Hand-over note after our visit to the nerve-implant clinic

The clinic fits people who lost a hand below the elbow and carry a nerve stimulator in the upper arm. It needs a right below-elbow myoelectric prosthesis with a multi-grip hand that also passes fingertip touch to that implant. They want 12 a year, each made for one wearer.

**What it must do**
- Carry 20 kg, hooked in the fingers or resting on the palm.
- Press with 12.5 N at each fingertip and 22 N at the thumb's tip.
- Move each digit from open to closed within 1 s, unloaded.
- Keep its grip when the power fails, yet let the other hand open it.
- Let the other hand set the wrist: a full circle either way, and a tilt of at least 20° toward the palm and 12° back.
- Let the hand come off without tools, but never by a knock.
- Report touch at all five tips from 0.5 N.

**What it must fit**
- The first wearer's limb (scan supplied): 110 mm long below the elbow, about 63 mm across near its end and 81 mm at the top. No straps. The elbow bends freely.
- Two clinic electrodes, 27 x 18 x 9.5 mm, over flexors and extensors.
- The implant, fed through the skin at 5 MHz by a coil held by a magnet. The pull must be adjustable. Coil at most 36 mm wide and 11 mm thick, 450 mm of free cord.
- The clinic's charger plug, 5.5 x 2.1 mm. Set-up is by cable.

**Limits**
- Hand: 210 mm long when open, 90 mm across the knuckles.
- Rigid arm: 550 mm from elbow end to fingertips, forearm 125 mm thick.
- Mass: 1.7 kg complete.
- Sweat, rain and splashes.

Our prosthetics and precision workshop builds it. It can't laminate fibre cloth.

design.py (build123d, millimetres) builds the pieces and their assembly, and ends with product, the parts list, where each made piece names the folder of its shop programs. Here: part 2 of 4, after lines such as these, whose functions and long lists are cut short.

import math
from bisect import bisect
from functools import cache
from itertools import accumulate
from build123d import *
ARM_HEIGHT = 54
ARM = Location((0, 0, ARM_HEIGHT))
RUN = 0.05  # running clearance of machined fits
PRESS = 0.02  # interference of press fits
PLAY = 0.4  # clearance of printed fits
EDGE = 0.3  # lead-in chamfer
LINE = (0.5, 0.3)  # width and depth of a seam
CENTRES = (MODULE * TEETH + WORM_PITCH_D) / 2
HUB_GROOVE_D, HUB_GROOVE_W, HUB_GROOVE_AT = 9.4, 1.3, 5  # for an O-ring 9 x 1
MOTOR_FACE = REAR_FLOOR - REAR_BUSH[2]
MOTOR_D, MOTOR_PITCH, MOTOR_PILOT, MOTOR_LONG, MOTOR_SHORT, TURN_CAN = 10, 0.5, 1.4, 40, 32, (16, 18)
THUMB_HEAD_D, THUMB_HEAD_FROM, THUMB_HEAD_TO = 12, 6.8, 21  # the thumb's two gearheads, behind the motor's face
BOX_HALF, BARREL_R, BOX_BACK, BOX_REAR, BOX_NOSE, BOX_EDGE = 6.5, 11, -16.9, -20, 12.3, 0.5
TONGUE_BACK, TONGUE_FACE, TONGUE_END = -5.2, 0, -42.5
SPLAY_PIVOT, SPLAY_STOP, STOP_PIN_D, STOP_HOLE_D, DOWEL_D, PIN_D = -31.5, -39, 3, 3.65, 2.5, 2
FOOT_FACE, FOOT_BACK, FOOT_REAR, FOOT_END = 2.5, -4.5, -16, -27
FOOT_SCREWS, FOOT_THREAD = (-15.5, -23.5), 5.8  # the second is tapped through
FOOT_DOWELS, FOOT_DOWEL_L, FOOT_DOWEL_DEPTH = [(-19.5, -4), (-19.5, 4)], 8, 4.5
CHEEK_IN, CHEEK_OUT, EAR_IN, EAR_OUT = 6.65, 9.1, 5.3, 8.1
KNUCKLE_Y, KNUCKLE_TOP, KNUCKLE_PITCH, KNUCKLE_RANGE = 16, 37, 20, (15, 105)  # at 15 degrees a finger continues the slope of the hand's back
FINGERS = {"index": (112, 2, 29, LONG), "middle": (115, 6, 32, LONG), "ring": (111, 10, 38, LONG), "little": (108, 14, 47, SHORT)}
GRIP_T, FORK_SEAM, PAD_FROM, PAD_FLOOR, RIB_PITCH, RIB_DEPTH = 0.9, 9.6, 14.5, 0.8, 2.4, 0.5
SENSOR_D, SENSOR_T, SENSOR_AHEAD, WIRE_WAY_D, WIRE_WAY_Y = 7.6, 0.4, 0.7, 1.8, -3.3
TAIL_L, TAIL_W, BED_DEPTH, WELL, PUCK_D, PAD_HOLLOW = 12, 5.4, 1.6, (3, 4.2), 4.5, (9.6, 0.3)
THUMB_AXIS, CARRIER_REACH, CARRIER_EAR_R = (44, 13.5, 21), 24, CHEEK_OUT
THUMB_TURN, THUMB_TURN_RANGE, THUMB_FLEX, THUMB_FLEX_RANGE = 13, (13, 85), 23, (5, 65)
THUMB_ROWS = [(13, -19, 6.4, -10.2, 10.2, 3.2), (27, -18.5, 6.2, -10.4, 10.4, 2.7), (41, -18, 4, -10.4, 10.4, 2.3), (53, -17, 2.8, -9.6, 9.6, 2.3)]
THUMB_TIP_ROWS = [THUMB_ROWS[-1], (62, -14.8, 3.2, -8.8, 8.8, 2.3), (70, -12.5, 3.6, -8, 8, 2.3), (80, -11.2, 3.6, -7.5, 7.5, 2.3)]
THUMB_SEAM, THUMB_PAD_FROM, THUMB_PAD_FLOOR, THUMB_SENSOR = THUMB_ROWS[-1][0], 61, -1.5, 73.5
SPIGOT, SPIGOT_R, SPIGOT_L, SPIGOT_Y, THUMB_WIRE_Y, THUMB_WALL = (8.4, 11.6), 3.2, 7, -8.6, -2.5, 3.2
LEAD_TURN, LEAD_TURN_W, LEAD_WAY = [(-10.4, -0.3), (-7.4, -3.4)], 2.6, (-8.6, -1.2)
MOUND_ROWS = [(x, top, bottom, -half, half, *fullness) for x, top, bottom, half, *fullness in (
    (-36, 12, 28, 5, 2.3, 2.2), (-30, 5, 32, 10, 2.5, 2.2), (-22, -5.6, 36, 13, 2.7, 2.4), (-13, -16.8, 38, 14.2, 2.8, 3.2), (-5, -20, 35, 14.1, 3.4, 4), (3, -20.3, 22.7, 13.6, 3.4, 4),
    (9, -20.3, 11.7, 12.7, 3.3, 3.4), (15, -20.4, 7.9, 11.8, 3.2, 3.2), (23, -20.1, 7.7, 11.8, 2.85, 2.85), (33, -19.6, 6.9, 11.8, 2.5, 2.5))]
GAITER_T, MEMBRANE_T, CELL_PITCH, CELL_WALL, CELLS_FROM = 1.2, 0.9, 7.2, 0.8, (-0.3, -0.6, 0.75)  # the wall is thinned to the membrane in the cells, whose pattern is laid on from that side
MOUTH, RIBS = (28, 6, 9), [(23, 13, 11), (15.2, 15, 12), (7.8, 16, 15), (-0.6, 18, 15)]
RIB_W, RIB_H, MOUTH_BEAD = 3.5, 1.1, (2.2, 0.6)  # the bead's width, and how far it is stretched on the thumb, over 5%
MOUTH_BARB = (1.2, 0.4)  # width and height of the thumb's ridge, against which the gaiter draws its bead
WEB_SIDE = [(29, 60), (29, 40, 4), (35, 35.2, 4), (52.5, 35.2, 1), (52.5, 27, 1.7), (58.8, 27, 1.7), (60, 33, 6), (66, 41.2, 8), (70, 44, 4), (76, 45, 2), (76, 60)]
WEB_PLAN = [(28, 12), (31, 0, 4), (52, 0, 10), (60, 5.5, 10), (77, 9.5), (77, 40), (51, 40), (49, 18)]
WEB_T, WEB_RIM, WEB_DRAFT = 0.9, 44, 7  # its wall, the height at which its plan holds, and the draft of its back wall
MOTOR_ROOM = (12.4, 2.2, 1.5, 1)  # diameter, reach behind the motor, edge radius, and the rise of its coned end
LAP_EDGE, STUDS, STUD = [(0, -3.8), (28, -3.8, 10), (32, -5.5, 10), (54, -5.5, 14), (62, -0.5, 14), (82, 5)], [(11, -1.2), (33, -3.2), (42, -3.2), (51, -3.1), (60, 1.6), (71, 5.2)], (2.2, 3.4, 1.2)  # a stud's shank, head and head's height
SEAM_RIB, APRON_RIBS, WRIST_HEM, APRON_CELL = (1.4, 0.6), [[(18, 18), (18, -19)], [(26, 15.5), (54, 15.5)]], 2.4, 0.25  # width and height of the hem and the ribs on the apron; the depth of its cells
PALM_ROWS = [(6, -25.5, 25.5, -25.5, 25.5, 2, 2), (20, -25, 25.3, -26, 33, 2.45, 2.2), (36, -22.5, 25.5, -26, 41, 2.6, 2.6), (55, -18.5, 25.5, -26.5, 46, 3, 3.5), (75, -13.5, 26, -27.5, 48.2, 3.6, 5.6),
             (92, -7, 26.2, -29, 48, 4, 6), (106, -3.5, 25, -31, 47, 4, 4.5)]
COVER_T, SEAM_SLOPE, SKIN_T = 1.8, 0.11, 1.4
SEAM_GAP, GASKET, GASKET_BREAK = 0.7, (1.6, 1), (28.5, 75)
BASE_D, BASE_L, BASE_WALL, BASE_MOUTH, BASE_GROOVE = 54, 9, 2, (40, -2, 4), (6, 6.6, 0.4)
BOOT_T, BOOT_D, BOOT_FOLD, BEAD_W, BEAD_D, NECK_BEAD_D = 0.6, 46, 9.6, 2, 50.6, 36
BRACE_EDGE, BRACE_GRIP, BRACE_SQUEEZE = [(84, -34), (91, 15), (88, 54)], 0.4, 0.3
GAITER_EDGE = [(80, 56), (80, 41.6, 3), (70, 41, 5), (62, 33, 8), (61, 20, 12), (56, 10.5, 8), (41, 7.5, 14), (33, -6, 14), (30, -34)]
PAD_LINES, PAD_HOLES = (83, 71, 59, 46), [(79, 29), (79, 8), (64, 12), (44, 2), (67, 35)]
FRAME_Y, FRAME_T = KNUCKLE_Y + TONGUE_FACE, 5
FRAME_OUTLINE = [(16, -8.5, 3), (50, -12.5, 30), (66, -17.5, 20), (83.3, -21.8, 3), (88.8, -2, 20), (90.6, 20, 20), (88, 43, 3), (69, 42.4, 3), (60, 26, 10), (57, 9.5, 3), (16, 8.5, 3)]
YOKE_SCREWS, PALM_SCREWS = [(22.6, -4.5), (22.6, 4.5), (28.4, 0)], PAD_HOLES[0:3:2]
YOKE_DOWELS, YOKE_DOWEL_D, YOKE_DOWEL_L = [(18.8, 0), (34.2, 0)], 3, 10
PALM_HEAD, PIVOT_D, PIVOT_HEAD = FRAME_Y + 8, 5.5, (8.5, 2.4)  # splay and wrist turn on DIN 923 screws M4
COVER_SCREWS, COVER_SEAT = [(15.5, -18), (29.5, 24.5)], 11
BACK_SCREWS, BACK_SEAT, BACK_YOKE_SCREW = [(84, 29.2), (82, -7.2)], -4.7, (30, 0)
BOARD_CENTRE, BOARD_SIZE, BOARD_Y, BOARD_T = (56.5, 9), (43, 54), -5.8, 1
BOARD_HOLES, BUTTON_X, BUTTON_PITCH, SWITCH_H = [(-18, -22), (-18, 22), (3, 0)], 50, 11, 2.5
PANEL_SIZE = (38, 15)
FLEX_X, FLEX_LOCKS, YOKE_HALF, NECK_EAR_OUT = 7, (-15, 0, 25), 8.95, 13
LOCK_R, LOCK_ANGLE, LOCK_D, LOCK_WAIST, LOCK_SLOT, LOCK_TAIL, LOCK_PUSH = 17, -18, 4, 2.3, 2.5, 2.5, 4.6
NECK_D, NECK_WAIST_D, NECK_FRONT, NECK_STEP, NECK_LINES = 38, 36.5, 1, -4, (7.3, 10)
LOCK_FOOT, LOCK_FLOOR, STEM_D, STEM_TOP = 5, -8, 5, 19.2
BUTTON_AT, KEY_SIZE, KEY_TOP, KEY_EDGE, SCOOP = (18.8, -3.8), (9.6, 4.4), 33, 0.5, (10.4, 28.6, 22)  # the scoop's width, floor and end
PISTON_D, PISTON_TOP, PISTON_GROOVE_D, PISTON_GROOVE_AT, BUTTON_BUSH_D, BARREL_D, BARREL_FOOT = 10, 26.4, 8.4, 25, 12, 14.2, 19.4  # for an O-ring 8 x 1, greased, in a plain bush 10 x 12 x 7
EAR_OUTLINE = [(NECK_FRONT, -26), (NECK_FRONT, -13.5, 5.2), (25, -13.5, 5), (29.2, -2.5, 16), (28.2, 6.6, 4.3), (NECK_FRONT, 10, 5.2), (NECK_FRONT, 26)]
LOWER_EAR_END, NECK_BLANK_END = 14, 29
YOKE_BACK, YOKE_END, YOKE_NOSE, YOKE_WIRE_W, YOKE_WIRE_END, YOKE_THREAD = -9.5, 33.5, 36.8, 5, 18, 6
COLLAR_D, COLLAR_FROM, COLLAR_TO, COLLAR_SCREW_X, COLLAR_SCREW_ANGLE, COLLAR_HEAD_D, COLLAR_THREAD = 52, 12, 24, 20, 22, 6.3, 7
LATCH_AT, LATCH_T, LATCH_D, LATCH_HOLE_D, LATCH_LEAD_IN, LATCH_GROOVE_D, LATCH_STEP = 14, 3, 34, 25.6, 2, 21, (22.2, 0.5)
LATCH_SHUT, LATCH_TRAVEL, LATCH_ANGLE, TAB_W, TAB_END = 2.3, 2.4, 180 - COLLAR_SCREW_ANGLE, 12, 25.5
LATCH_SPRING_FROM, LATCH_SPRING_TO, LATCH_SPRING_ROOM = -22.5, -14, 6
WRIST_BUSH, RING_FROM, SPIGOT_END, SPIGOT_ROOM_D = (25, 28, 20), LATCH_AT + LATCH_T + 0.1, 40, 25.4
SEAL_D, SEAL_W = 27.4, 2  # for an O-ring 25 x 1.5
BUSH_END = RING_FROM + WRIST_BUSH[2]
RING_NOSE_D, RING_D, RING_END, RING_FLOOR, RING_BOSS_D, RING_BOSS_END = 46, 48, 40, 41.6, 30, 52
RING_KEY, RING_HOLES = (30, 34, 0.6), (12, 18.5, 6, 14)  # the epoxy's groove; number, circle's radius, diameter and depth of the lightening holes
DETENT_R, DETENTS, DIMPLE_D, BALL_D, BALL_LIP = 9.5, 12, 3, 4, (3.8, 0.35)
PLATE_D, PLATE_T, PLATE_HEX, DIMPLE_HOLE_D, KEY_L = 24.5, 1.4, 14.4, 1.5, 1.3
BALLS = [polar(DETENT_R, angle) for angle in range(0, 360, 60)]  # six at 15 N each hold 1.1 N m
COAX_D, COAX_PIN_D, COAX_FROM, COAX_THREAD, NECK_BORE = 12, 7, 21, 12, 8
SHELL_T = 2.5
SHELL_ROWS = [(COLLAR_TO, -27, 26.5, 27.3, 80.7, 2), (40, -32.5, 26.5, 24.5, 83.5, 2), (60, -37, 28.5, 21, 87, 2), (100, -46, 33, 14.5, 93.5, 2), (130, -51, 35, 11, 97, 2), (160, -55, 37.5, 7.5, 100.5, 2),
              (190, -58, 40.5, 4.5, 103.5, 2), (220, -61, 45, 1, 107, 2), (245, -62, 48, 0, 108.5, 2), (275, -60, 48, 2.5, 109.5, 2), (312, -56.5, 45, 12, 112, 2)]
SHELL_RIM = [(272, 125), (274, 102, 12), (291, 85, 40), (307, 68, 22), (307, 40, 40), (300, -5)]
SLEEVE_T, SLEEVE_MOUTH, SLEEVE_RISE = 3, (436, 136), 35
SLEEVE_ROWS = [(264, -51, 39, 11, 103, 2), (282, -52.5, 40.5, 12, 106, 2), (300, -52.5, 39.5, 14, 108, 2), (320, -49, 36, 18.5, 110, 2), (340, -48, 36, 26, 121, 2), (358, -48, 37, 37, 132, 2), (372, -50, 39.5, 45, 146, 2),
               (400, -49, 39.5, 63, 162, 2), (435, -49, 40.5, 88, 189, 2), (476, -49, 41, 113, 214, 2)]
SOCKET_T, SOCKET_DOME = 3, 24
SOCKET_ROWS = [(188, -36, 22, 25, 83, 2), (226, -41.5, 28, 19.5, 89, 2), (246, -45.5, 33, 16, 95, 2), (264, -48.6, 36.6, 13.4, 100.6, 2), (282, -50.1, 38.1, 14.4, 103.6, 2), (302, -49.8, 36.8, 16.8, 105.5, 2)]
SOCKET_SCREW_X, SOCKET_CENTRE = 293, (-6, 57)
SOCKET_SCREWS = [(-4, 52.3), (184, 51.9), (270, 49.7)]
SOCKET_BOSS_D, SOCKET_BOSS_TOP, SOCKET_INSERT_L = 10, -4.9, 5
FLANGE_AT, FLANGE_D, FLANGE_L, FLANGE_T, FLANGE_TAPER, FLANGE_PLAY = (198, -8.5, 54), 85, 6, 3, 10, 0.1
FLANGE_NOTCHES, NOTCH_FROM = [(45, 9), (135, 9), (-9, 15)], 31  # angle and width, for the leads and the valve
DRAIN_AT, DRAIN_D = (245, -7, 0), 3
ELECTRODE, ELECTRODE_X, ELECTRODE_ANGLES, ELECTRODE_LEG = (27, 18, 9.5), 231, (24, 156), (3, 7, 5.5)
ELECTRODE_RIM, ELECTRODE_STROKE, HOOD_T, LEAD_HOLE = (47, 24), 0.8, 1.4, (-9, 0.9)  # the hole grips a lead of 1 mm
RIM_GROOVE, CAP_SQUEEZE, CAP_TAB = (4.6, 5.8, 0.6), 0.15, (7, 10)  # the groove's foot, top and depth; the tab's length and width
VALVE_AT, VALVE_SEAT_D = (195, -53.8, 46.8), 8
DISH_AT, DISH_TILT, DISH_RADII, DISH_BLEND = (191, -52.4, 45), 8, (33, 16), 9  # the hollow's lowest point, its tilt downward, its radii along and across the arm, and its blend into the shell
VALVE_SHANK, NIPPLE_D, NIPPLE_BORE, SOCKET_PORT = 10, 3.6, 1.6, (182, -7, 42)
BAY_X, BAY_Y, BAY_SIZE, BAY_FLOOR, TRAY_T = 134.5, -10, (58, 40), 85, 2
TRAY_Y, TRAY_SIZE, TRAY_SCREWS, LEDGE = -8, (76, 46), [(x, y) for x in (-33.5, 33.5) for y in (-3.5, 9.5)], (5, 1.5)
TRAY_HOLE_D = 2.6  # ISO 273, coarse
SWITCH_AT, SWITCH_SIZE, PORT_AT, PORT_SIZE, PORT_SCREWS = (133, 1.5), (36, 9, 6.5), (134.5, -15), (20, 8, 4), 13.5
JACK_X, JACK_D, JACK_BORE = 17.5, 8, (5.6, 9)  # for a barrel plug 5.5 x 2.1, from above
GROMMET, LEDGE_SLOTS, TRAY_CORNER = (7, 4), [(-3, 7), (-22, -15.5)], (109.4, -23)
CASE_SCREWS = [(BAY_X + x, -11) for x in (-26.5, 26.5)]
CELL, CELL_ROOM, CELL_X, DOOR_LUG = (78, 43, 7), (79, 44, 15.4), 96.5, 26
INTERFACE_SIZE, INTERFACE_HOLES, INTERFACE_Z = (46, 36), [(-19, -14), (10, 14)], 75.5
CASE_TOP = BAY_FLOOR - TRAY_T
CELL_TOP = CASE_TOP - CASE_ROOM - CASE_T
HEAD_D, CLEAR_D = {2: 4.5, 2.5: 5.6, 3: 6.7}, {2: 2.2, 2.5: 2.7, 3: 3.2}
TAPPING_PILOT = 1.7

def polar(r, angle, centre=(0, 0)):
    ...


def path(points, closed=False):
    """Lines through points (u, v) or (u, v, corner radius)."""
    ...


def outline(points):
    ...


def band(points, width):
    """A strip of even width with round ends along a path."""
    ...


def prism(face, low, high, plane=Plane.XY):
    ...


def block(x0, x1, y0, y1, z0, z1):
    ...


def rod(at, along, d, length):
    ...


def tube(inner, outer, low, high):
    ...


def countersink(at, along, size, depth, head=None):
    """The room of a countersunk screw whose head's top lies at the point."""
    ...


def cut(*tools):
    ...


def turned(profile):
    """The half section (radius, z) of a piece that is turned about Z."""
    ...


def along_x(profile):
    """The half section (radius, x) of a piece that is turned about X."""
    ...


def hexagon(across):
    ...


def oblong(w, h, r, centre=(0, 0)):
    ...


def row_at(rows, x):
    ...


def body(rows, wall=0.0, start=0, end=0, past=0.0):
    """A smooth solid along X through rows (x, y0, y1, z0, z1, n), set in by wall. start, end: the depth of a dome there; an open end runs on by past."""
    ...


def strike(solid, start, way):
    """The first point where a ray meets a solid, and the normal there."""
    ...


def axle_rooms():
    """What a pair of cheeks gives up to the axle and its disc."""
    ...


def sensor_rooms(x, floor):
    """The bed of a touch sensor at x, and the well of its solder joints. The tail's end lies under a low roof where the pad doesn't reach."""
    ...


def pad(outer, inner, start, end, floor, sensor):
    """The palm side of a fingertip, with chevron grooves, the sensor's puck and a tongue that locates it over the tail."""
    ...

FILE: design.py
# ---------------------------------------------------------------- thumb
def carrier_outline():
    """One fork of the carrier, seen along its axle."""
    heel = CARRIER_REACH - BARREL_R - 0.3
    with BuildSketch() as sketch:
        Circle(CARRIER_EAR_R)
        add(outline([(0, -CHEEK_OUT), (CARRIER_REACH + 10, -CHEEK_OUT), (CARRIER_REACH + 10, CHEEK_OUT), (0, CHEEK_OUT)]))
        add(outline([(heel, -CHEEK_IN, 1.3), (CARRIER_REACH + 12, -CHEEK_IN), (CARRIER_REACH + 12, CHEEK_IN), (heel, CHEEK_IN, 1.3)]), mode=Mode.SUBTRACT)
    return sketch.sketch


# the carrier's second axle: across the first, its X pointing back at it
CARRIER_HINGE = Plane((CARRIER_REACH, 0, 0), x_dir=(-1, 0, 0), z_dir=(0, -1, 0)).location


def make_thumb_carrier():
    """Two forks at right angles"""
    fork = prism(carrier_outline().face(), -CHEEK_OUT - 1, CHEEK_OUT + 1)
    with BuildPart() as part:
        add(fork & CARRIER_HINGE * fork)
        for place in (Location(), CARRIER_HINGE):
            cut(*(place * room for room in axle_rooms()))
    return part.part


def across_thumb(x, lean, skew):
    normal = Vector(1, -math.tan(math.radians(lean)), math.tan(math.radians(skew)))
    return Plane((x, 0, 0), x_dir=(-normal.Y, 1, 0), z_dir=normal)


def mouth_zone(low, high):
    return prism(oblong(90, 60, 1), low, high, across_thumb(*MOUTH))


def make_thumb_body():
    behind, (width, height) = -MOUTH_BEAD[0] - RUN, MOUTH_BARB
    with BuildPart() as part:
        add(body(THUMB_ROWS))
        add(mouth_zone(behind - width, behind) & body(THUMB_ROWS, -height))
        add(prism(oblong(*SPIGOT, SPIGOT_R, (SPIGOT_Y, 0)), THUMB_SEAM - 1, THUMB_SEAM + SPIGOT_L, Plane.YZ))
        # rooms for the gearbox, its foot, the motor and the leads
        half, floor = BOX_HALF + PLAY / 2, BOX_BACK - PLAY / 2
        cut(prism(oblong(FOOT_FACE - floor, 2 * half, BOX_EDGE, ((FOOT_FACE + floor) / 2, 0)), 0, 2 - FOOT_REAR, Plane.YZ), block(0, PLAY - FOOT_END, -CENTRES, FOOT_FACE, -half, half))
        cut(*(rod((0, -CENTRES, 0), (1, 0, 0), d + PLAY, length - MOTOR_FACE + 0.5) for d, length in ((THUMB_HEAD_D, THUMB_HEAD_TO), (MOTOR_D, MOTOR_LONG))))
        cut(rod((THUMB_SEAM - 4, THUMB_WIRE_Y, 0), (1, 0, 0), WIRE_WAY_D, 15), prism(band(LEAD_TURN, LEAD_TURN_W), THUMB_SEAM - 4, THUMB_SEAM + SPIGOT_L, Plane.YZ))
        cut(prism(outline([(0, -8.6), (30, -8.6), (44, -7), (THUMB_SEAM - 1.5, -6), (THUMB_SEAM - 1.5, 1), (0, 1)]), -LEAD_WAY[1], -LEAD_WAY[0], Plane.XZ))
        cut(*(countersink((-x, FOOT_FACE + THUMB_WALL, 0), (0, -1, 0), 2.5, 4) for x in FOOT_SCREWS))
    return part.part


@cache
def thumb_tip_body(wall=0.0):
    return body(THUMB_TIP_ROWS, wall, end=8)


def make_thumb_tip():
    with BuildPart() as part:
        add(thumb_tip_body())
        chamfer(part.faces().sort_by(Axis.X)[0].edges(), EDGE)
        cut(block(THUMB_PAD_FROM, 90, THUMB_PAD_FLOOR, 10, -12, 12))
        cut(block(THUMB_SEAM - 1, 78, -20, -4, 0.3, 0.8) - body(THUMB_TIP_ROWS, EDGE + 0.1, end=8, past=2))  # the seam along its back
        # spigot's socket, the sensor's bed and the way of its lead
        cut(prism(oblong(SPIGOT[0] + PLAY, SPIGOT[1] + PLAY, SPIGOT_R + PLAY / 2, (SPIGOT_Y, 0)), THUMB_SEAM - 1, THUMB_SEAM + SPIGOT_L + 0.3, Plane.YZ))
        cut(*sensor_rooms(THUMB_SENSOR, THUMB_PAD_FLOOR))
        cut(block(THUMB_SEAM - 1, THUMB_SENSOR - TAIL_L + 1, THUMB_WIRE_Y - 2.2, THUMB_WIRE_Y + 1.2, -WIRE_WAY_D / 2, WIRE_WAY_D / 2))
    return part.part


def make_thumb_pad():
    return pad(thumb_tip_body(-0.4), thumb_tip_body(RIB_DEPTH - 0.4), THUMB_PAD_FROM, THUMB_TIP_ROWS[-1][0], THUMB_PAD_FLOOR, THUMB_SENSOR)


# Places in the hand
TURN_BOX = Plane(THUMB_AXIS, x_dir=(0, 0, 1), z_dir=(-1, 0, 0)).location
CARRIER = TURN_BOX * Rot(0, 0, THUMB_TURN)
FLEX_AXLE = CARRIER * CARRIER_HINGE
FLEX_BOX = FLEX_AXLE * Rot(0, 0, THUMB_FLEX - 90)
THUMB = FLEX_BOX * Rot(0, 180, 0)
KNUCKLES = {name: Pos(x, KNUCKLE_Y, KNUCKLE_TOP - k * KNUCKLE_PITCH) * Rot(0, splay, 0) for k, (name, (x, splay, _, _)) in enumerate(FINGERS.items())}
LOCK_AT = polar(LOCK_R, LOCK_ANGLE, (FLEX_X, 0))
ACROSS = Plane(origin=(0, 0, 0), x_dir=(1, 0, 0), z_dir=(0, -1, 0))  # sketches in X and Z; they rise toward the back of the hand


def spot(place, *point):
    return (place * Pos(*point)).position


def on_frame(x):
    """Where a point on the centre line of each knuckle connector lies on the frame."""
    return [((p := spot(place, x, 0, 0)).X, p.Z) for place in KNUCKLES.values()]


# ---------------------------------------------------------------- palm
@cache
def palm(wall=0.0):
    return body(PALM_ROWS, wall, past=wall > 0)


def palm_side(side, gap=SEAM_GAP / 2):
    """All that lies on the palm's side (1) or the back's side (-1) of the covers' seam."""
    return prism(outline([(-10, -10 * SEAM_SLOPE + side * gap), (130, 130 * SEAM_SLOPE + side * gap), (130, side * 80), (-10, side * 80)]), -80, 100)


def knuckle_zone(grow=0.0):
    edge = [(x - grow, z) for x, z in BRACE_EDGE]
    ends = [edge[2], (130, edge[2][1]), (130, edge[0][1]), edge[0]]
    return prism(Face(Wire([Edge.make_three_point_arc(*edge), *path(ends).edges()])), -40, 40, ACROSS)


@cache
def palm_shell():
    """Both covers as one, with the base ring."""
    (width, back, front), (start, stop, depth), r = BASE_MOUTH, BASE_GROOVE, BASE_D / 2
    with BuildPart() as part:
        add(palm())
        revolve(along_x([(0, 0), (r, 0, 0.8), (r, start), (r - depth, start), (r - depth, stop), (r, stop), (r, BASE_L, 1), (0, BASE_L)]), Axis.X)
        cut(palm(COVER_T), knuckle_zone(), prism(band([(back, 0), (front, 0)], width), -1, 3, Plane.YZ))
        # the boot's room, and the groove that squeezes its bead
        cut(rod((BASE_WALL, 0, 0), (1, 0, 0), BOOT_D + 1, 5), rod((BASE_WALL, 0, 0), (1, 0, 0), BEAD_D + PLAY / 2, BEAD_W - 0.3))
    return part.part


@cache
def web(grow=0.0):
    """The hollow of the gaiter's web, in which the thumb's root stands."""
    side, plan = (Face(outline(points).outer_wire().offset_2d(grow, kind=Kind.INTERSECTION)) if grow else outline(points) for points in (WEB_SIDE, WEB_PLAN))
    d, behind, edge, rise = MOTOR_ROOM
    start = MOTOR_FACE - MOTOR_LONG - behind + grow
    motor = Solid.revolve(along_x([(0, start - rise), (d / 2 - grow, start, edge - grow), (d / 2 - grow, 0), (0, 0)]), 360, Axis.X)
    up = Vector(0, -math.tan(math.radians(WEB_DRAFT)), 1)
    return ((Solid.extrude(ACROSS.offset(-50) * side, (0, -70, 0)) & Solid.extrude(Pos(0, -up.Y * WEB_RIM) * plan, up * 70)) - KNUCKLES["index"] * Pos(0, -CENTRES, 0) * motor).solid()


def button_scoop(grow=0.0):
    width, floor, end = SCOOP
    r = width / 2 + grow
    return Pos(0, BUTTON_AT[1], floor + width / 2) * Solid.revolve(along_x([(0, BASE_L + 4 - grow), (r, BASE_L + 4 - grow), (r, end + r, r - 0.5), (0, end + r)]), 360, Axis.X)


def key_outline(play=0.0):
    length, width = KEY_SIZE
    return band([((width - length) / 2, 0), ((length - width) / 2, 0)], width + play)


def make_palm_cover():
    with BuildPart() as part:
        add(palm_shell() & palm_side(1))
        # the thumb's opening, under the gaiter
        cut(prism(outline([(33, 11.5, 2), (54.5, 11.5, 2), (58, 24, 6), (59, 34, 6), (67, 42, 6), (69, 56), (30, 56), (30, 30, 6)]), -40, 0, ACROSS), web(WEB_T + RUN))
        # bosses on the frame, whose screws a key reaches through the pad's holes, and posts for the back cover's screws
        for x, z in PALM_SCREWS:
            add(rod((x, FRAME_Y + FRAME_T, z), (0, 1, 0), 7.5, 8) & palm(COVER_T / 2))
            cut(countersink((x, PALM_HEAD, z), (0, -1, 0), 2.5, 6), rod((x, PALM_HEAD + 1, z), (0, 1, 0), HEAD_D[2.5], 5))
        for x, z in COVER_SCREWS:
            add(rod((x, x * SEAM_SLOPE, z), (0, 1, 0), 5.4, 30) & palm(COVER_T / 2))
            cut(rod((x, x * SEAM_SLOPE, z), (0, 1, 0), TAPPING_PILOT, 7.2))
        cut(*(rod((x, FRAME_Y, z), (0, 1, 0), PIVOT_HEAD[0] + 0.6, FRAME_T + PIVOT_HEAD[1] + 0.3) for x, z in on_frame(SPLAY_PIVOT)))
    return part.part


BOARD = Plane((BOARD_CENTRE[0], BOARD_Y, BOARD_CENTRE[1]), x_dir=(1, 0, 0), z_dir=(0, -1, 0)).location
BUTTONS = [(BUTTON_X, BOARD_CENTRE[1] + k * BUTTON_PITCH) for k in (-1, 0, 1)]


def panel_zone(grow=0.0):
    half = (PANEL_SIZE[0] - PANEL_SIZE[1]) / 2
    return prism(band([(BUTTON_X, BOARD_CENTRE[1] - half), (BUTTON_X, BOARD_CENTRE[1] + half)], PANEL_SIZE[1] + 2 * grow), 8, 40, ACROSS)


@cache
def stud_places():
    """Each on the back cover's skin, its Z pointing outward."""
    return [Plane(p, z_dir=normal).location for p, normal in (strike(palm(), (x, y, 70), (0, 0, -1)) for x, y in STUDS)]


def make_back_cover():
    """The back of the hand"""
    boss = lambda x, z, y, d: rod((x, y, z), (0, -1, 0), d, 50) & palm(COVER_T / 2)
    with BuildPart() as part:
        add(palm_shell() & palm_side(-1))
        # posts down to the frame, the yoke and the palm's cover
        for x, z in BACK_SCREWS:
            add([boss(x, z, FRAME_Y, 4), boss(x, z, BACK_SEAT + 2, 6.2)])
            cut(rod((x, FRAME_Y, z), (0, -1, 0), CLEAR_D[2], 40), rod((x, BACK_SEAT, z), (0, -1, 0), 4.2, 20))
        x, z = BACK_YOKE_SCREW
        add(boss(x, z, YOKE_BACK, 7.5))
        cut(rod((x, YOKE_BACK, z), (0, -1, 0), CLEAR_D[2.5], 20), rod((x, YOKE_BACK - 7, z), (0, -1, 0), 5, 20))
        for x, z in COVER_SCREWS:
            seat = x * SEAM_SLOPE - COVER_SEAT
            add([boss(x, z, seat + COVER_SEAT, 4.3), boss(x, z, seat + 1.5, 6.4)])
            cut(rod((x, 5, z), (0, -1, 0), 2.4, 40), rod((x, seat, z), (0, -1, 0), 4.5, 30))
        # bosses for the controller
        for u, v in BOARD_HOLES:
            top = spot(BOARD, u, v, BOARD_T)
            add(boss(top.X, top.Z, top.Y, 4.8))
            cut(rod(top, (0, -1, 0), TAPPING_PILOT, 6.2))
        # the button panel's bed and window
        cut(panel_zone(0.1) - palm(0.8), panel_zone(-2))
        # the wrist button lies in a scoop, over the barrel in which it is sealed
        barrel = rod((*BUTTON_AT, BARREL_FOOT), (0, 0, 1), BARREL_D, 20)
        add([barrel & palm(COVER_T + PLAY), (barrel + button_scoop(COVER_T)) & palm(COVER_T / 2) & palm_side(-1)])
        cut(button_scoop(), Pos(*BUTTON_AT) * prism(key_outline(PLAY), PISTON_TOP - 1, 40), rod((*BUTTON_AT, PISTON_TOP), (0, 0, -1), BUTTON_BUSH_D + PLAY / 2, 20))
        # the notch of the gaiter's web, and the holes of its studs, each with a flat for the head
        cut(web(WEB_T + RUN), *(place * tool for place in stud_places() for tool in (rod((0, 0, 1), (0, 0, -1), STUD[0], 6), rod((0, 0, 0.2 - COVER_T), (0, 0, -1), STUD[1] + PLAY, 2))))
        # the faceplate's seam
        seam = prism(outline([(14, -13, 6), (84, -19, 8), (86, 38, 8), (52, 35, 30), (14, 13, 6)]), 0, 40, ACROSS) - prism(outline([(14.6, -12.45, 5.4), (83.4, -18.35, 7.4), (85.4, 37.35, 7.4), (52.2, 34.4, 29.4), (14.6, 12.65, 5.4)]), -1, 41, ACROSS)
        cut(*(seam - palm(0.4)).solids())
    return part.part


def make_button_panel():
    """Three buttons in one rubber mat"""
    with BuildPart() as part:
        add((palm(-0.2) & panel_zone()) - palm(0.8))
        for x, z in BUTTONS:
            add(rod((x, -12, z), (0, -1, 0), 7.5, 20) & palm(-1) - palm(0.5))
            add(rod((x, BOARD_Y - BOARD_T - SWITCH_H - PLAY, z), (0, -1, 0), 4, 20) & palm(0.3))
    return part.part


def make_knuckle_brace():
    """One rubber block that is squeezed on the covers' front, grips each connector and returns the fingers from their splay."""
    swing = outline([(30, 20), (-17.2, 20), (-11.5, -0.5, 11.4), (-11.5, -26), (30, -26)])
    window = oblong(TONGUE_FACE - BOX_BACK - 2 * BRACE_GRIP, 2 * (BOX_HALF - BRACE_GRIP), 0.2, ((TONGUE_FACE + BOX_BACK) / 2, 0))
    with BuildPart() as part:
        add(palm() & knuckle_zone(BRACE_SQUEEZE))
        for place in KNUCKLES.values():
            cut(place * prism(swing, -11, 11), place * prism(window, -35, 0, Plane.YZ))
    return part.part


def gaiter_zone(grow=0.0):
    edge = [(p[0] + grow, p[1] - grow, *p[2:]) for p in GAITER_EDGE]
    return prism(outline([*edge, (BASE_L + 0.1, edge[-1][1]), (BASE_L + 0.1, edge[0][1])]), -40, 10, ACROSS)


@cache
def mound(wall=0.0):
    return THUMB * body(MOUND_ROWS, wall, past=wall > 0)


def rib(x, lean, skew):
    """A low, rounded rib over the mound, whose ends dive into the wall."""
    plane, (_, top, bottom, *_) = THUMB * across_thumb(x, lean, skew).location, row_at(MOUND_ROWS, x + 4)
    centre, angles, arches = ((top + bottom) / 2, 0), range(15, 316, 12), []
    for angle in angles:
        start = spot(plane, *polar(40, angle, centre))
        p, normal = strike(mound(), start, spot(plane, *centre) - start)
        along = Vector(way(plane, 0, 0, 1))
        side, foot = (along - normal * along.dot(normal)).normalized() * RIB_W / 2, p - normal * (0.6 + RIB_H * (angle in (angles[0], angles[-1])))
        arches.append(Wire([Edge.make_spline([foot - side, foot + normal * (RIB_H + 0.6), foot + side]), Edge.make_line(foot + side, foot - side)]))
    return Solid.make_loft(arches)


def make_palm_pad():
    zone = prism(outline([(25, -33), (82, -33), (87, 0, 60), (86, 41, 4), (25, 41)]), -40, -14, ACROSS)
    with BuildPart() as part:
        add((palm(-SKIN_T) & zone) - gaiter_zone(0.4) - palm())
        cut(*(Compound([block(x - 0.3, x + 0.3, 15.5, 40, -40, 39) for x in PAD_LINES]) - palm(0.4 - SKIN_T)).solids())
        cut(*(rod((x, 20, z), (0, 1, 0), 2.6, 10) for x, z in PAD_HOLES))
    return part.part


def mound_cells():
    """Shallow six-sided cells on both flanks of the thumb's mound."""
    normal, corners = Vector(CELLS_FROM).normalized(), [polar((CELL_PITCH - CELL_WALL) / math.sqrt(3), 60 * k) for k in range(6)]
    pattern, bare = Plane(normal * 50, x_dir=Vector(1, 0, 0) - normal * normal.X, z_dir=normal), body(MOUND_ROWS)
    floor, flank, cells = body(MOUND_ROWS, GAITER_T - MEMBRANE_T), block(-40, 40, -30, 40, CELL_WALL / 2, 30), []
    for u, v in ((i * CELL_PITCH * math.sqrt(3) / 2, (j + i % 2 / 2) * CELL_PITCH) for i in range(-4, 5) for j in range(-4, 3)):
        starts = [pattern.from_local_coords((u + a, v + b)) for a, b in corners]
        if all(bare.find_intersection_points(Axis(start, normal)) for start in starts):
            points, normals = zip(*(strike(bare, start, -normal) for start in starts))
            plane = Plane(sum(points, Vector()) / 6, z_dir=sum(normals, Vector()))
            if plane.origin.Z > -2 and not all(palm(-SKIN_T).is_inside(spot(THUMB, *p)) for p in points):
                cell = prism(outline([tuple(plane.to_local_coords(p))[:2] for p in points]), -2.5, 3, plane)
                cells += ((cell & flank) - floor).solids()
    return [THUMB * copy for cell in cells for copy in (cell, cell.mirror(Plane.XY))]


def apron_cells():
    """The same cells on the heel of the palm."""
    cells = []
    for k, x in enumerate((15, 21, 27, 33)):
        for angle in range(-62 + k % 2 * 8, 80, 15):
            p, normal = strike(palm(-SKIN_T), (x, *polar(60, angle)), (0, *polar(-1, angle)))
            if not mound(-3.5).is_inside(p) and gaiter_zone(-4).is_inside(p):
                plane = Plane(p, x_dir=Vector(1, 0, 0) - normal * normal.X, z_dir=normal)
                cells += (prism(hexagon(CELL_PITCH - CELL_WALL - 0.3), -1.3, 1.5, plane) - palm(APRON_CELL - SKIN_T)).solids()
    return cells


def apron_ribs():
    """The apron's hem, and its ribs across and along the heel of the palm."""
    width, height = SEAM_RIB
    hem = [(p[0] - width / 2, p[1] + width / 2, *p[2:]) for p in (GAITER_EDGE[4][:2], *GAITER_EDGE[5:])]
    skin = (palm(-SKIN_T - height) - palm(-SKIN_T / 2)) & block(0, 70, 14, 40, -40, 40)
    return [skin & prism(band(line, width - 0.3), -40, 0, ACROSS) for line in (hem, *APRON_RIBS)]


def make_gaiter():
    """A soft boot of chloroprene, 40 Shore A. Its apron is bonded to the palm's cover, its lap is buttoned into the back cover, and its mouth is stretched on the thumb, against a ridge.
    On the index finger's side the web gives it 38 to 60 mm of free length, and unfolds without stretch as the thumb turns; at the fullest reach the back's side stretches by 40%."""
    (width, squeeze), (shank_d, head_d, head) = MOUTH_BEAD, STUD
    lap = prism(outline([*LAP_EDGE, (LAP_EDGE[-1][0], 15), (0, 15)]), 20, 60)
    stud = simple([(0, 0.5), (shank_d / 2, 0.5), (shank_d / 2, 0.2 - COVER_T), (head_d / 2, 0.2 - COVER_T), (0.8, 0.2 - COVER_T - head), (0, 0.2 - COVER_T - head)])
    with BuildPart() as ribbed:
        add(mound())
        cut(*mound_cells())
        add([rib(*place) for place in RIBS])
        cut(THUMB * mouth_zone(-width / 2, 20))
    with BuildPart() as part:
        # apron and lap lie on the covers, and the web hangs between them
        add(palm(-SKIN_T) & gaiter_zone() & (palm_side(1, 0.6) + lap))
        add(palm(-SKIN_T - SEAM_RIB[1]) & block(BASE_L + 0.1, BASE_L + WRIST_HEM, -40, 40, -40, 40) & (palm_side(1, 0.8) + Pos(0, 0.2) * lap))
        cut(palm(), *apron_cells())
        add([web(WEB_T) & palm(-SKIN_T / 2), *apron_ribs(), *(place * stud for place in stud_places())])
        cut(web(), mound(0.8 * GAITER_T), button_scoop())
        # the mound stands on the apron and on the web's floor, and its mouth ends in a bead
        add(ribbed.part - (palm(-SKIN_T / 3) - web(WEB_T / 2)))
        cut(mound(GAITER_T))
        add((mound(-EDGE) & THUMB * mouth_zone(-width, 0)) - THUMB * body(THUMB_ROWS, squeeze))
    return part.part


FRAME = Plane((0, FRAME_Y + FRAME_T, 0), x_dir=(1, 0, 0), z_dir=(0, -1, 0)).location
FOOT_HOLES = [(THUMB_AXIS[0], THUMB_AXIS[2] + x) for x in FOOT_SCREWS]
# Diameter and places of the frame's reamed holes; the dowels' are H7
FRAME_SEATS = [(PIVOT_D, on_frame(SPLAY_PIVOT)), (STOP_PIN_D - PRESS, on_frame(SPLAY_STOP)), (YOKE_DOWEL_D, YOKE_DOWELS), (DOWEL_D, [(THUMB_AXIS[0] - z, THUMB_AXIS[2] + x) for x, z in FOOT_DOWELS])]


def make_palm_frame():
    """Carries the four knuckles and the thumb"""
    with BuildPart() as part:
        extrude(outline(FRAME_OUTLINE), amount=FRAME_T)
        for d, places in (*FRAME_SEATS, (2.5, PALM_SCREWS), (2, BACK_SCREWS)):
            with Locations(*places):
                Cylinder(d / 2, 3 * FRAME_T, mode=Mode.SUBTRACT)
        for size, places in ((3, YOKE_SCREWS), (2.5, FOOT_HOLES)):
            cut(*(countersink((x, y, 0), (0, 0, 1), size, FRAME_T + 1) for x, y in places))
    return part.part

# ---------------------------------------------------------------- wrist
def yoke_outline():
    """Its two heels lie on the neck's face at the ends of the wrist's travel."""
    back, front, reach = -FLEX_LOCKS[0], FLEX_LOCKS[-1], FLEX_X - NECK_FRONT
    apex = polar(reach / math.cos(math.radians(back + front) / 2), 180 - (front - back) / 2, (FLEX_X, 0))
    heel = polar((apex[1] - YOKE_BACK) / math.cos(math.radians(back)), back - 90, apex)
    return outline([(*apex, 15), (*heel, 1), (YOKE_END, YOKE_BACK, 2), (YOKE_END, 0, 8), (YOKE_NOSE, 8, 4), (YOKE_NOSE, FRAME_Y, 0.5), (16, FRAME_Y, 2), (*polar(13, 90 - front, apex), 2)])


def make_wrist_yoke():
    with BuildPart() as part:
        extrude(yoke_outline(), amount=YOKE_HALF, both=True)
        cut(rod((FLEX_X, 0, -10), (0, 0, 1), 4, 20))
        cut(rod((*LOCK_AT, LOCK_FLOOR), (0, 0, 1), LOCK_D, 20), rod((*LOCK_AT, -10), (0, 0, 1), LOCK_TAIL + 0.1, 20))
        cut(prism(band([(-5, 0), (YOKE_WIRE_END - YOKE_WIRE_W / 2, 0)], YOKE_WIRE_W), -YOKE_WIRE_W / 2, 12, ACROSS))
        cut(*(rod((x, FRAME_Y, z), (0, -1, 0), d, depth) for x, z in YOKE_SCREWS for d, depth in ((3, YOKE_THREAD), (2.5, YOKE_THREAD + 1))))
        cut(*(rod((x, FRAME_Y, z), (0, -1, 0), d, YOKE_DOWEL_L / 2 + more) for x, z in YOKE_DOWELS for d, more in ((YOKE_DOWEL_D - PRESS, 0.5), (YOKE_DOWEL_D - 0.2, 1.1))))
        cut(*(rod((BACK_YOKE_SCREW[0], YOKE_BACK, BACK_YOKE_SCREW[1]), (0, 1, 0), d, depth) for d, depth in ((2.5, YOKE_THREAD), (2.05, YOKE_THREAD + 1))))
    return part.part


LOCK_SEATS = [polar(LOCK_R, LOCK_ANGLE + angle, (FLEX_X, 0)) for angle in FLEX_LOCKS]
DIMPLES = [polar(DETENT_R, k * 360 / DETENTS) for k in range(DETENTS)]


def neck_profile():
    """Radius and distance behind the base ring, from the ears to the spigot's end, without the grooves."""
    spigot, shoulder = (WRIST_BUSH[0] - RUN) / 2, COLLAR_FROM - 0.2
    return [(NECK_D / 2, -NECK_BLANK_END), (NECK_D / 2, -NECK_STEP), (NECK_WAIST_D / 2, 0.75 - NECK_STEP), (NECK_WAIST_D / 2, shoulder), (spigot, shoulder), (spigot, SPIGOT_END - 0.5), (spigot - EDGE, SPIGOT_END)]


# Diameter, distance behind the base ring and width: for the boot's bead, the latch and its safety step; the two lines round the waist
NECK_GROOVES = [(NECK_BEAD_D, 0, BEAD_W), *((d, LATCH_AT - 0.15 + shift, LATCH_T + 0.15) for d, shift in ((LATCH_GROOVE_D, 0), LATCH_STEP)), *((NECK_WAIST_D - 2 * LINE[1], x, LINE[0]) for x in NECK_LINES)]


def plate_key(play=0.0):
    """A hexagon whose corners lie between the dimples."""
    return outline([(*polar((PLATE_HEX + play) / math.sqrt(3), 180 / DETENTS + 60 * k), 1) for k in range(6)])


def make_wrist_neck():
    with BuildPart() as part:
        revolve(along_x([(0, NECK_BLANK_END), *((r, -x) for r, x in neck_profile()), (0, -SPIGOT_END)]), Axis.X)
        cut(*(Rot(0, -90, 0) * tube(d, 50, x, x + width) for d, x, width in NECK_GROOVES))
        # two ears for the yoke; the upper one has the three seats of the lock
        gap = YOKE_HALF + RUN
        cut(*(block(NECK_FRONT, 40, -30, 30, low, high) for low, high in ((-gap, gap), (NECK_EAR_OUT, 30), (-30, -NECK_EAR_OUT))), block(LOWER_EAR_END, 40, -30, 30, -30, 0))
        cut(prism(outline([*EAR_OUTLINE, (40, 26), (40, -26)]), -30, 30), rod((FLEX_X, 0, -20), (0, 0, 1), PIVOT_D, 40))
        with BuildSketch(Plane.XY.offset(gap - 1)):
            SlotArc(Edge.make_three_point_arc(*LOCK_SEATS), LOCK_SLOT)
            with Locations(*LOCK_SEATS):
                Circle(LOCK_D / 2)
        extrude(amount=10, mode=Mode.SUBTRACT)
        # the hexagon that keys the detent plate, the coaxial socket's seat and the cable's way
        add(prism(plate_key(), -SPIGOT_END - KEY_L, -SPIGOT_END, Plane.YZ))
        cut(rod((-COAX_FROM, 0, 0), (-1, 0, 0), COAX_D + 0.1, 30), rod((5, 0, 0), (-1, 0, 0), NECK_BORE, 40))
    return part.part


def plate_outline():
    with BuildSketch() as sketch:
        Circle(PLATE_D / 2)
        add(plate_key(PLAY / 2), mode=Mode.SUBTRACT)
    return sketch.sketch


def make_detent_plate():
    """The balls' hardened track"""
    with BuildPart() as part:
        extrude(plate_outline(), amount=PLATE_T)
        with Locations(*((x, y, PLATE_T) for x, y in DIMPLES)):
            CounterSinkHole(DIMPLE_HOLE_D / 2, DIMPLE_D / 2, counter_sink_angle=90)
    return part.part


def lock_profile():
    tail, bolt, waist, stem, clip = LOCK_TAIL / 2, (LOCK_D - RUN) / 2, LOCK_WAIST / 2, STEM_D / 2, -YOKE_HALF
    return [(0, clip - 1.8), (tail - EDGE, clip - 1.8), (tail, clip - 1.5), (tail, clip - 0.5), (0.95, clip - 0.5), (0.95, clip + RUN), (tail, clip + RUN), (tail, LOCK_FOOT), (bolt, LOCK_FOOT), (bolt, NECK_EAR_OUT), (waist, NECK_EAR_OUT),
            (waist, NECK_EAR_OUT + LOCK_PUSH), (stem, NECK_EAR_OUT + LOCK_PUSH), (stem, STEM_TOP - 0.8), (stem - 0.8, STEM_TOP), (0, STEM_TOP)]


def make_lock_button():
    """Pressed in, its waist lies in the ear's slot and the wrist is free."""
    with BuildPart() as part:
        revolve(turned(lock_profile()), Axis.Z)
    return part.part


def button_cap_profile():
    r, groove, half = PISTON_D / 2 - RUN, PISTON_GROOVE_D / 2, HUB_GROOVE_W / 2
    return [(0, STEM_TOP), (r, STEM_TOP), (r, PISTON_GROOVE_AT - half), (groove, PISTON_GROOVE_AT - half), (groove, PISTON_GROOVE_AT + half), (r, PISTON_GROOVE_AT + half), (r, PISTON_TOP), (0, PISTON_TOP)]


def make_button_cap():
    """An oblong key on a piston, which is sealed in the back cover and kept there by its shoulder. It pushes the lock button; pressed home, it is level with the scoop's floor."""
    with BuildPart() as part:
        revolve(turned(button_cap_profile()), Axis.Z)
        add(prism(key_outline(), PISTON_TOP, KEY_TOP))
        chamfer(part.faces().sort_by(Axis.Z)[-1].edges(), KEY_EDGE)
    return part.part


# Wire, outside, fitted length, free length, active coils. The lock's gives 15.5 N pressed and 8.5 N at home, against the greased button seal's drag of 1.5 N (7.5 at most, dry)
LOCK_SPRING, DETENT_SPRING, LATCH_SPRING = (0.5, 3.8, LOCK_FOOT - LOCK_FLOOR, 18.5, 11.5), (0.6, 3.8, 7.7, 9.9, 6), (0.45, 2.9, LATCH_SPRING_TO - LATCH_SPRING_FROM, 10, 9)


def spring(wire, outer, fitted, *_):
    with BuildPart() as part:
        add(tube(outer - 2 * wire, outer, 0, fitted))
    return part.part


def make_lock_spring():
    return spring(*LOCK_SPRING)


def make_detent_spring():
    return spring(*DETENT_SPRING)


def make_latch_spring():
    return spring(*LATCH_SPRING)


WRIST = Plane((0, 0, ARM_HEIGHT), x_dir=(0, -1, 0), z_dir=(1, 0, 0)).location
COLLAR_SCREWS = [Plane((*polar(COLLAR_D / 2 - 0.2, a), COLLAR_SCREW_X), x_dir=(0, 0, 1), z_dir=(*polar(1, a), 0)).location for a in range(-COLLAR_SCREW_ANGLE, 360 - COLLAR_SCREW_ANGLE, 72)]
LATCH = Rot(0, 0, LATCH_ANGLE)  # its X points along the tab


def collar_profile():
    bore, seat, r, end = SPIGOT_ROOM_D / 2, (RING_NOSE_D + RUN) / 2, COLLAR_D / 2, COLLAR_TO - 0.1
    return [(bore, COLLAR_FROM + 0.5), (bore + 0.5, COLLAR_FROM), (r - 3.2, COLLAR_FROM), (r, COLLAR_FROM + 3.2), (r, end), (seat + EDGE, end), (seat, end - EDGE), (seat, RING_FROM),
            (LATCH_D / 2, RING_FROM), (LATCH_D / 2, LATCH_AT), (bore, LATCH_AT)]


def latch_rooms():
    """The latch's chamber, whose ends stop it; the notch of its tab; its spring's pocket."""
    half, notch, pocket = (LATCH_TRAVEL - PLAY) / 2, COLLAR_D / 2 + 6.5, -LATCH_SPRING_FROM - 10
    return [band([(-half, 0), (half, 0)], LATCH_D + PLAY), oblong(notch - 10, TAB_W + PLAY, 4.2, ((notch + 10) / 2, 0)), oblong(pocket, LATCH_SPRING_ROOM, 1.6, (LATCH_SPRING_FROM + pocket / 2, 0))]


def make_wrist_collar():
    with BuildPart() as part:
        revolve(turned(collar_profile()), Axis.Z)
        cut(*(LATCH * prism(room, LATCH_AT, COLLAR_TO) for room in latch_rooms()))
        cut(*(place * countersink((0, 0, 0), (0, 0, -1), 3, 4, COLLAR_HEAD_D) for place in COLLAR_SCREWS))
    return part.part


def latch_outline():
    with BuildSketch() as sketch:
        with Locations((LATCH_TRAVEL / 2, 0)):
            Circle(LATCH_D / 2)
        add(outline([(0, -TAB_W / 2), (TAB_END, -TAB_W / 2, 2.5), (TAB_END, TAB_W / 2, 2.5), (0, TAB_W / 2)]))
        with Locations((LATCH_SHUT, 0)):
            Circle(LATCH_HOLE_D / 2, mode=Mode.SUBTRACT)
        with Locations((LATCH_SPRING_TO, 0)):
            Rectangle(6, LATCH_SPRING[1] + PLAY, align=(Align.MAX, Align.CENTER), mode=Mode.SUBTRACT)
    return sketch.sketch


def make_release_latch():
    """The spigot's end pushes it aside by the round hole's lead-in"""
    with BuildPart() as part:
        extrude(latch_outline(), amount=LATCH_T)
        cut(Pos(LATCH_SHUT, 0) * Solid.make_cone(LATCH_HOLE_D / 2 + LATCH_LEAD_IN, LATCH_HOLE_D / 2, LATCH_LEAD_IN))
    return part.part


LIGHTENING = [polar(RING_HOLES[1], (k + 0.5) * 360 / RING_HOLES[0]) for k in range(RING_HOLES[0])]


def ring_profile():
    seat, nose, r, boss, room, (start, stop, depth) = WRIST_BUSH[1] / 2, RING_NOSE_D / 2, RING_D / 2, RING_BOSS_D / 2, SPIGOT_ROOM_D / 2, RING_KEY
    return [(COAX_THREAD / 2, RING_FLOOR), (room, RING_FLOOR), (room, BUSH_END + SEAL_W), (SEAL_D / 2, BUSH_END + SEAL_W), (SEAL_D / 2, BUSH_END), (seat, BUSH_END), (seat, RING_FROM + EDGE), (seat + EDGE, RING_FROM),
            (nose - EDGE, RING_FROM), (nose, RING_FROM + EDGE), (nose, COLLAR_TO), (r, COLLAR_TO), (r, start), (r - depth, start), (r - depth, stop), (r, stop), (r, RING_END - EDGE), (r - EDGE, RING_END),
            (boss, RING_END), (boss, RING_BOSS_END), (COAX_THREAD / 2, RING_BOSS_END)]


def make_wrist_ring():
    """Bonded into the shell; holds the bush, the seal, the detents and the coaxial plug"""
    mouth, lip = BALL_LIP
    with BuildPart() as part:
        revolve(turned(ring_profile()), Axis.Z)
        cut(*(place * rod((0, 0, 0), (0, 0, -1), d, depth) for place in COLLAR_SCREWS for d, depth in ((3, COLLAR_THREAD), (2.5, COLLAR_THREAD + 1.2))))
        cut(*(rod((x, y, RING_END), (0, 0, -1), *RING_HOLES[2:]) for x, y in LIGHTENING))
        # balls and springs go in from behind; a lip keeps each ball in while the hand is off
        for x, y in BALLS:
            cut(rod((x, y, RING_FLOOR + lip), (0, 0, 1), BALL_D + 0.1, 12), rod((x, y, RING_FLOOR - 1), (0, 0, 1), mouth, 3))
    return part.part


# ---------------------------------------------------------------- forearm
@cache
def forearm(wall=0.0):
    return body(SHELL_ROWS, wall, past=wall > 0)


def behind_rim(shift=0.0):
    rim = [(p[0] + shift, *p[1:]) for p in SHELL_RIM]
    return prism(outline([*rim, (340, rim[-1][1]), (340, rim[0][1])]), -80, 80, Plane.XZ)


def socket_screw_places():
    """Each on the shell's surface, its Z pointing outward."""
    return [Plane((SOCKET_SCREW_X, *polar(r, 180 - angle, SOCKET_CENTRE)), x_dir=(1, 0, 0), z_dir=(0, *polar(1, 180 - angle))).location for angle, r in SOCKET_SCREWS]


@cache
def tray_screw_places():
    return [Pos(strike(forearm(), (BAY_X + x, BAY_Y + y, 150), (0, 0, -1))[0]) * Pos(0, 0, -0.4) for x, y in TRAY_SCREWS]


VALVE = Plane(VALVE_AT, x_dir=(1, 0, 0), z_dir=(0, -1, 0)).location


def dish(wall=0.0):
    """The barrel that hollows the shell round the valve."""
    along, across = DISH_RADII
    side = Edge.make_three_point_arc(*(polar(along + wall, angle, (0, across - along)) for angle in (42, 90, 138)))
    a, b = side @ 0, side @ 1
    barrel = Solid.revolve(Face(Wire([side, *path([(b.X, b.Y), (b.X, 0), (a.X, 0), (a.X, a.Y)]).edges()])), 360, Axis.X)
    return Pos(DISH_AT) * Rot(DISH_TILT, 0, 0) * Pos(0, -across) * Rot(180, 0, 0) * barrel


def flange_cone(play=0.0, past=0.0):
    """The taper of the socket's flange, along X from its small end."""
    radius = lambda x: FLANGE_D / 2 + play + x * math.tan(math.radians(FLANGE_TAPER))
    return Pos(FLANGE_AT) * Solid.revolve(along_x([(0, -past), (radius(-past), -past), (radius(FLANGE_L + past), FLANGE_L + past), (0, FLANGE_L + past)]), 360, Axis.X)


def make_forearm_shell():
    """Printed in nylon: the shop lays up no carbon cloth"""
    with BuildPart() as part:
        add(forearm())
        cut(dish())
        fillet(part.edges(Select.NEW), DISH_BLEND)
        cut(forearm(SHELL_T) - dish(SHELL_T + 0.5), behind_rim())
        # the seat of the wrist ring, with a groove in which the epoxy keys it
        add(ARM * rod((COLLAR_TO + 0.01, 0, 0), (1, 0, 0), 70, RING_END - COLLAR_TO + 2) & forearm(SHELL_T / 2))
        cut(ARM * rod((0, 0, 0), (1, 0, 0), RING_D + PLAY, RING_END), ARM * rod((0, 0, 0), (1, 0, 0), RING_D - 4, RING_END + 4))
        cut(ARM * rod((RING_KEY[0], 0, 0), (1, 0, 0), RING_D + PLAY + 2 * RING_KEY[2], RING_KEY[1] - RING_KEY[0]))
        # the ring that seats the socket's flange, with a scupper; a drain at the belly's lowest point
        x, y, z = FLANGE_AT
        add((block(x, x + FLANGE_L, -80, 80, -10, 120) & forearm(SHELL_T / 2 + 0.5)) - [flange_cone(FLANGE_PLAY, 1), dish(SHELL_T)])
        cut(rod((x - 1, y, z - FLANGE_D / 2 - 3.7), (1, 0, 0), DRAIN_D, FLANGE_L + 2), rod(DRAIN_AT, (0, 0, 1), DRAIN_D, 6))
        cut(prism(oblong(*BAY_SIZE, 1.5, (BAY_X, BAY_Y)), BAY_FLOOR - 5, 120))
        cut(*(countersink(place.position, (0, 0, -1), 2, 5) + rod(place.position, (0, 0, -1), TRAY_HOLE_D, 5) for place in tray_screw_places()))
        # pads on which the socket's bosses are screwed
        for place in socket_screw_places():
            add(place * rod((0, 0, SOCKET_BOSS_TOP), (0, 0, 1), SOCKET_BOSS_D, -SOCKET_BOSS_TOP - 1.2))
            cut(place * countersink((0, 0, 0), (0, 0, -1), 3, 10))
        # the valve's seat and boss
        add([VALVE * rod((0, 0, 0), (0, 0, -1), VALVE_SEAT_D, 3), VALVE * rod((0, 0, -2), (0, 0, -1), 11, VALVE_SHANK - 2)])
        cut(VALVE * rod((0, 0, 0), (0, 0, 1), VALVE_SEAT_D - PLAY, 6), VALVE * rod((0, 0, 1), (0, 0, -1), 4, VALVE_SHANK + 2))
    return part.part


@cache
def sleeve_body(wall=0.0):
    return body(SLEEVE_ROWS, wall, past=wall > 0)


SLEEVE_END = Pos(SLEEVE_MOUTH[0], 0, SLEEVE_MOUTH[1]) * Rot(0, -SLEEVE_RISE, 0)


def make_sleeve():
    """Stretched over the socket's rim, which it seals, and buttoned on its three bosses."""
    with BuildPart() as part:
        add(sleeve_body() - sleeve_body(SLEEVE_T))
        cut(SLEEVE_END * block(0, 120, -100, 100, -120, 120))
        cut(*(place * rod((0, 0, 0), (0, 0, -1), SOCKET_BOSS_D - PLAY, 14) for place in socket_screw_places()))
    return part.part


@cache
def socket_body(wall=0.0):
    return body(SOCKET_ROWS, wall, start=SOCKET_DOME, past=wall > 0)


@cache
def electrode_places():
    """Each on the socket's inner face, its Z pointing outward."""
    hits = [strike(socket_body(SOCKET_T), (ELECTRODE_X, *polar(80, 180 - a, (-6.5, 55))), (0, *polar(-1, 180 - a))) for a in ELECTRODE_ANGLES]
    return [Plane(p - n * 1.2, x_dir=Vector(1, 0, 0) - n * n.X, z_dir=n).location for p, n in hits]


def electrode_rim(grow=0.0):
    return oblong(*(side + 2 * grow for side in ELECTRODE_RIM), 5 + grow)


def make_socket():
    """Shaped to the wearer's limb, and lacquered airtight"""
    (length, width, _), (leg, reach, height), (foot, top, depth) = ELECTRODE, ELECTRODE_LEG, RIM_GROOVE
    notches = [Pos(FLANGE_AT) * Rot(180 - angle, 0, 0) * prism(band([(NOTCH_FROM + w / 2, 0), (60, 0)], w), -1, FLANGE_L + 1, Plane.YZ) for angle, w in FLANGE_NOTCHES]
    flange = flange_cone() - [Pos(FLANGE_AT) * rod((FLANGE_T, 0, 0), (1, 0, 0), FLANGE_D - 2 * FLANGE_T + 1, FLANGE_L), *notches]
    with BuildPart() as part:
        add(socket_body())
        for place in electrode_places():
            add([place * prism(electrode_rim(-inward), low, high) for inward, low, high in ((0, 1, foot), (depth, foot, top), (0, top, height + leg / 2))])
        add([place * rod((0, 0, SOCKET_BOSS_TOP), (0, 0, -1), SOCKET_BOSS_D, SOCKET_INSERT_L) for place in socket_screw_places()])
        add(flange)
        add(Pos(SOCKET_PORT) * Solid.revolve(along_x([(0, 0), (1.4, 0), (NIPPLE_D / 2 + 0.3, 2.5), (NIPPLE_D / 2, 2.5), (NIPPLE_D / 2, 10), (0, 10)]), 360, Axis.X))
        cut(socket_body(SOCKET_T), behind_rim(-1))
        for place in electrode_places():
            cut(place * prism(oblong(length + 0.6, width + 0.6, 4.3), -4, 12), place * block(-length / 2 - reach - 0.3, length / 2 + reach + 0.3, 0.1 - leg / 2, leg / 2 - 0.1, height - leg / 2, 12))
        # the inserts' holes are blind, so that air leaves only by the nipple
        cut(*(place * rod((0, 0, SOCKET_BOSS_TOP), (0, 0, -1), 4, SOCKET_INSERT_L + 0.7) for place in socket_screw_places()), rod(SOCKET_PORT, (1, 0, 0), NIPPLE_BORE, 16))
    return part.part


def electrode_hood(wall=0.0):
    length, width, _ = ELECTRODE
    return oblong(length + 0.6 + 2 * wall, width + 0.6 + 2 * wall, 4.3 + wall)


def make_electrode_cap():
    """A rubber lid whose lip is stretched into the groove of the socket's rim. It shuts the window against air, holds the legs in their slots and backs the electrode.
    With the shell drawn back it peels off by its tab, for setting the gain on the wearer or changing the electrode"""
    (leg, _, height), (x, hole), (low, top, depth) = ELECTRODE_LEG, LEAD_HOLE, RIM_GROOVE
    foot, roof, lip = height + leg / 2, ELECTRODE[2] + ELECTRODE_STROKE, low + 0.2
    with BuildPart() as part:
        add([prism(electrode_rim(HOOD_T), lip, foot + HOOD_T), prism(electrode_hood(HOOD_T), foot, roof + HOOD_T)])
        add(prism(oblong(2 * CAP_TAB[0], CAP_TAB[1], 3, (ELECTRODE_RIM[0] / 2 + HOOD_T, 0)), foot, foot + HOOD_T))
        cut(prism(electrode_rim(), top, foot), prism(electrode_rim(-depth - CAP_SQUEEZE), lip, top), prism(electrode_hood(), foot, roof))
        cut(rod((x, 0, foot), (0, 0, 1), hole, 10))
    return part.part


RIBBON_AT, JACK_AT = (PORT_AT[0], PORT_AT[1] - 9), (SWITCH_AT[0] + JACK_X, SWITCH_AT[1])


def make_bay_tray():
    (length, width), (ledge, rise) = BAY_SIZE, LEDGE
    with BuildPart() as part:
        add(prism(oblong(*TRAY_SIZE, 3, (BAY_X, TRAY_Y)), CASE_TOP, 110) & forearm(SHELL_T + RUN))
        cut(prism(oblong(length - 0.4, width + 1, 1.5, (BAY_X, BAY_Y - 0.7)), BAY_FLOOR + rise, 120), block(BAY_X - length / 2 + ledge, BAY_X + length / 2 - ledge, -40, BAY_Y + width / 2 - 2.2, BAY_FLOOR, 120))
        cut(block(90, TRAY_CORNER[0], -40, TRAY_CORNER[1], 80, 120), block(90, 180, -40, BAY_Y - width / 2, BAY_FLOOR, 120))
        cut(*(block(x - 1.2, x + 1.2, *slot, BAY_FLOOR - 0.5, BAY_FLOOR + rise) for x, _ in CASE_SCREWS for slot in LEDGE_SLOTS))  # blind slots in the ledges
        # bosses under the data port, holes for inserts, screws, grommet and jack; the switch is bonded over its own
        for x in (-PORT_SCREWS / 2, PORT_SCREWS / 2):
            add(rod((PORT_AT[0] + x, PORT_AT[1], BAY_FLOOR - 3.5), (0, 0, 1), 4.6, 2))
            cut(rod((PORT_AT[0] + x, PORT_AT[1], 80), (0, 0, 1), 1.3, 8))
        cut(*(place * rod((0, 0, 0), (0, 0, -1), 3, 7.2) for place in tray_screw_places()))
        cut(*(rod((x, y, 80), (0, 0, 1), 2.4, 10) for x, y in CASE_SCREWS))
        cut(prism(oblong(*GROMMET, 1, RIBBON_AT), 80, 90), prism(oblong(22, 5, 2, SWITCH_AT), 80, 90), rod((*JACK_AT, 80), (0, 0, 1), JACK_D - 0.6, 10))
    return part.part


INTERFACE = Pos(BAY_X, TRAY_Y, INTERFACE_Z)
CELL_END, CELL_MIDDLE = CELL_X + CELL_ROOM[0], CELL_TOP - CELL_ROOM[2] / 2
DOOR_SCREWS = [(TRAY_Y + y, CELL_MIDDLE) for y in (-DOOR_LUG, DOOR_LUG)]
